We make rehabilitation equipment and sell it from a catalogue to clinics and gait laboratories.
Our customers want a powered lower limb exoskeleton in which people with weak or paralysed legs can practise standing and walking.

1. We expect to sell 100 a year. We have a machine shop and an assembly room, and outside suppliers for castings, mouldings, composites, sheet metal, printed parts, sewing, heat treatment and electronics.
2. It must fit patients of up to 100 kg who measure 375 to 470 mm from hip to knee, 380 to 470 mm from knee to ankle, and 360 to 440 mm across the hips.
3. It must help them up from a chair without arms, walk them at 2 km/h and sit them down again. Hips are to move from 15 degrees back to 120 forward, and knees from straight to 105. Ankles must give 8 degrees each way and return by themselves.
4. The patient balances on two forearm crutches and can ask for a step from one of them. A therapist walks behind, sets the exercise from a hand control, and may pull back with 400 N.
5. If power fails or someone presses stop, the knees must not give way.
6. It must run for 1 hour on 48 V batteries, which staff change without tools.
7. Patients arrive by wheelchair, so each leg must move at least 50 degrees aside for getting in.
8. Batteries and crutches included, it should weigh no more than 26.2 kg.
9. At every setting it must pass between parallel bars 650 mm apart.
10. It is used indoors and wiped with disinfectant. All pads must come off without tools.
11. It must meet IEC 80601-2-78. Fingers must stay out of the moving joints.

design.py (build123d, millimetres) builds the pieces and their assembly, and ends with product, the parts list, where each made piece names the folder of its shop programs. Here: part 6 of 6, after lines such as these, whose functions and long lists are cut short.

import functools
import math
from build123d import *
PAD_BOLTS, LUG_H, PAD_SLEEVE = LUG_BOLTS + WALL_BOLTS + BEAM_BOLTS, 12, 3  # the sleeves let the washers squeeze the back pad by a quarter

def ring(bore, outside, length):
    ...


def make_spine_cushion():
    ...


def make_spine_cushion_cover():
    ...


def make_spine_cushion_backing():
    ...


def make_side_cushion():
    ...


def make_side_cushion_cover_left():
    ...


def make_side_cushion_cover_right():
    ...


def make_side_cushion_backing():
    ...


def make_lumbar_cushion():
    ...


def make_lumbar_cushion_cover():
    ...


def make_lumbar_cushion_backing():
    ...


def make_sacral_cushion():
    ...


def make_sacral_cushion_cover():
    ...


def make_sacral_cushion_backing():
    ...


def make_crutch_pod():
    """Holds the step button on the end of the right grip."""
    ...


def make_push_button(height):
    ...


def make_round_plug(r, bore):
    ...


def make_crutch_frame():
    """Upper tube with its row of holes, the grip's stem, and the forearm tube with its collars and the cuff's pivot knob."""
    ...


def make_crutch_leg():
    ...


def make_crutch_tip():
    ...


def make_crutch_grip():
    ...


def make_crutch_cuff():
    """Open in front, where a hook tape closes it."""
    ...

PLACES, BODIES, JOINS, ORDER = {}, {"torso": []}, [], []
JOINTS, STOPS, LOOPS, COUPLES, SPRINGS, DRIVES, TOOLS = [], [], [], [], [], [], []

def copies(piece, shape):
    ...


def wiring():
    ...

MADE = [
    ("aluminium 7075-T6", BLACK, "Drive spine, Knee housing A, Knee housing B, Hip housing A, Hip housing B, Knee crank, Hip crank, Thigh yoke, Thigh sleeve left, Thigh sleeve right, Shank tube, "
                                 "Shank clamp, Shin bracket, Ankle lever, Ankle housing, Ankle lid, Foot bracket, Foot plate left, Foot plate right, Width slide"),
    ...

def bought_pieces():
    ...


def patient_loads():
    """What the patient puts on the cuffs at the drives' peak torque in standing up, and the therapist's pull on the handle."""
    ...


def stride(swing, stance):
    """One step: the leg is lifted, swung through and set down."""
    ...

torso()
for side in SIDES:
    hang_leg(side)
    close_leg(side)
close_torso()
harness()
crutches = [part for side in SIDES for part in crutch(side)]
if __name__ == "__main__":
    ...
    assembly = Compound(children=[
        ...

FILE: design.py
        *copies("Pad sleeve", ring(5.3, 8, PAD_SLEEVE)),  # Pad sleeve
        *copies("Pad washer", ring(5.3, 15, 1.2)),  # Pad washer
        *copies("Spine cushion", make_spine_cushion()),  # Spine cushion
        *copies("Spine cushion cover", make_spine_cushion_cover()),  # Spine cushion cover
        *copies("Spine cushion backing", make_spine_cushion_backing()),  # Spine cushion backing
        *copies("Sacral cushion", make_sacral_cushion()),  # Sacral cushion
        *copies("Sacral cushion cover", make_sacral_cushion_cover()),  # Sacral cushion cover
        *copies("Sacral cushion backing", make_sacral_cushion_backing()),  # Sacral cushion backing
        *copies("Side cushion", make_side_cushion()),  # Side cushion
        *copies("Side cushion cover left", make_side_cushion_cover_left()),  # Side cushion cover left
        *copies("Side cushion cover right", make_side_cushion_cover_right()),  # Side cushion cover right
        *copies("Side cushion backing", make_side_cushion_backing()),  # Side cushion backing
        *copies("Lumbar cushion", make_lumbar_cushion()),  # Lumbar cushion
        *copies("Lumbar cushion cover", make_lumbar_cushion_cover()),  # Lumbar cushion cover
        *copies("Lumbar cushion backing", make_lumbar_cushion_backing()),  # Lumbar cushion backing
        *copies("Crutch frame", make_crutch_frame()),  # Crutch frame
        *copies("Crutch leg", make_crutch_leg()),  # Crutch leg
        *copies("Crutch tip", make_crutch_tip()),  # Crutch tip
        *copies("Crutch grip", make_crutch_grip()),  # Crutch grip
        *copies("Crutch cuff", make_crutch_cuff()),  # Crutch cuff
        *copies("Crutch pod", make_crutch_pod()),  # Crutch pod
        *copies("Step button", make_push_button(7)),  # Step button
        *copies("Lead plug", make_round_plug(2, 3.6)),  # Lead plug
    ])

    product = {
        "name": "Gait training exoskeleton",
        "yearly": 100,
        "pieces": {**{name: {"folder": name.lower().replace(" ", "_"), "material": material, "finish": finish} for material, finish, names in MADE for name in names.split(", ")}, **bought_pieces()},
        "bodies": BODIES, "joins": JOINS, "joints": JOINTS, "stops": STOPS, "loops": LOOPS, "couples": COUPLES, "springs": SPRINGS, "drives": DRIVES, "tools": TOOLS,
        "harnesses": wiring(),
        "order": ORDER,
        "show": stride("left", "right") + stride("right", "left"),
        "carries": [{"on": ["Foot plate left-1", "Foot plate right-1"], "newtons": 1000}],  # a patient of 100 kg
        "balances": True,  # it walks, but the patient keeps the balance with the crutches
        "beside": crutches,  # the patient holds them and moves them out of the legs' way
        "spec": {"grams": 26200, "volts": 48, "run_hours": 1, "loads": patient_loads()},
    }
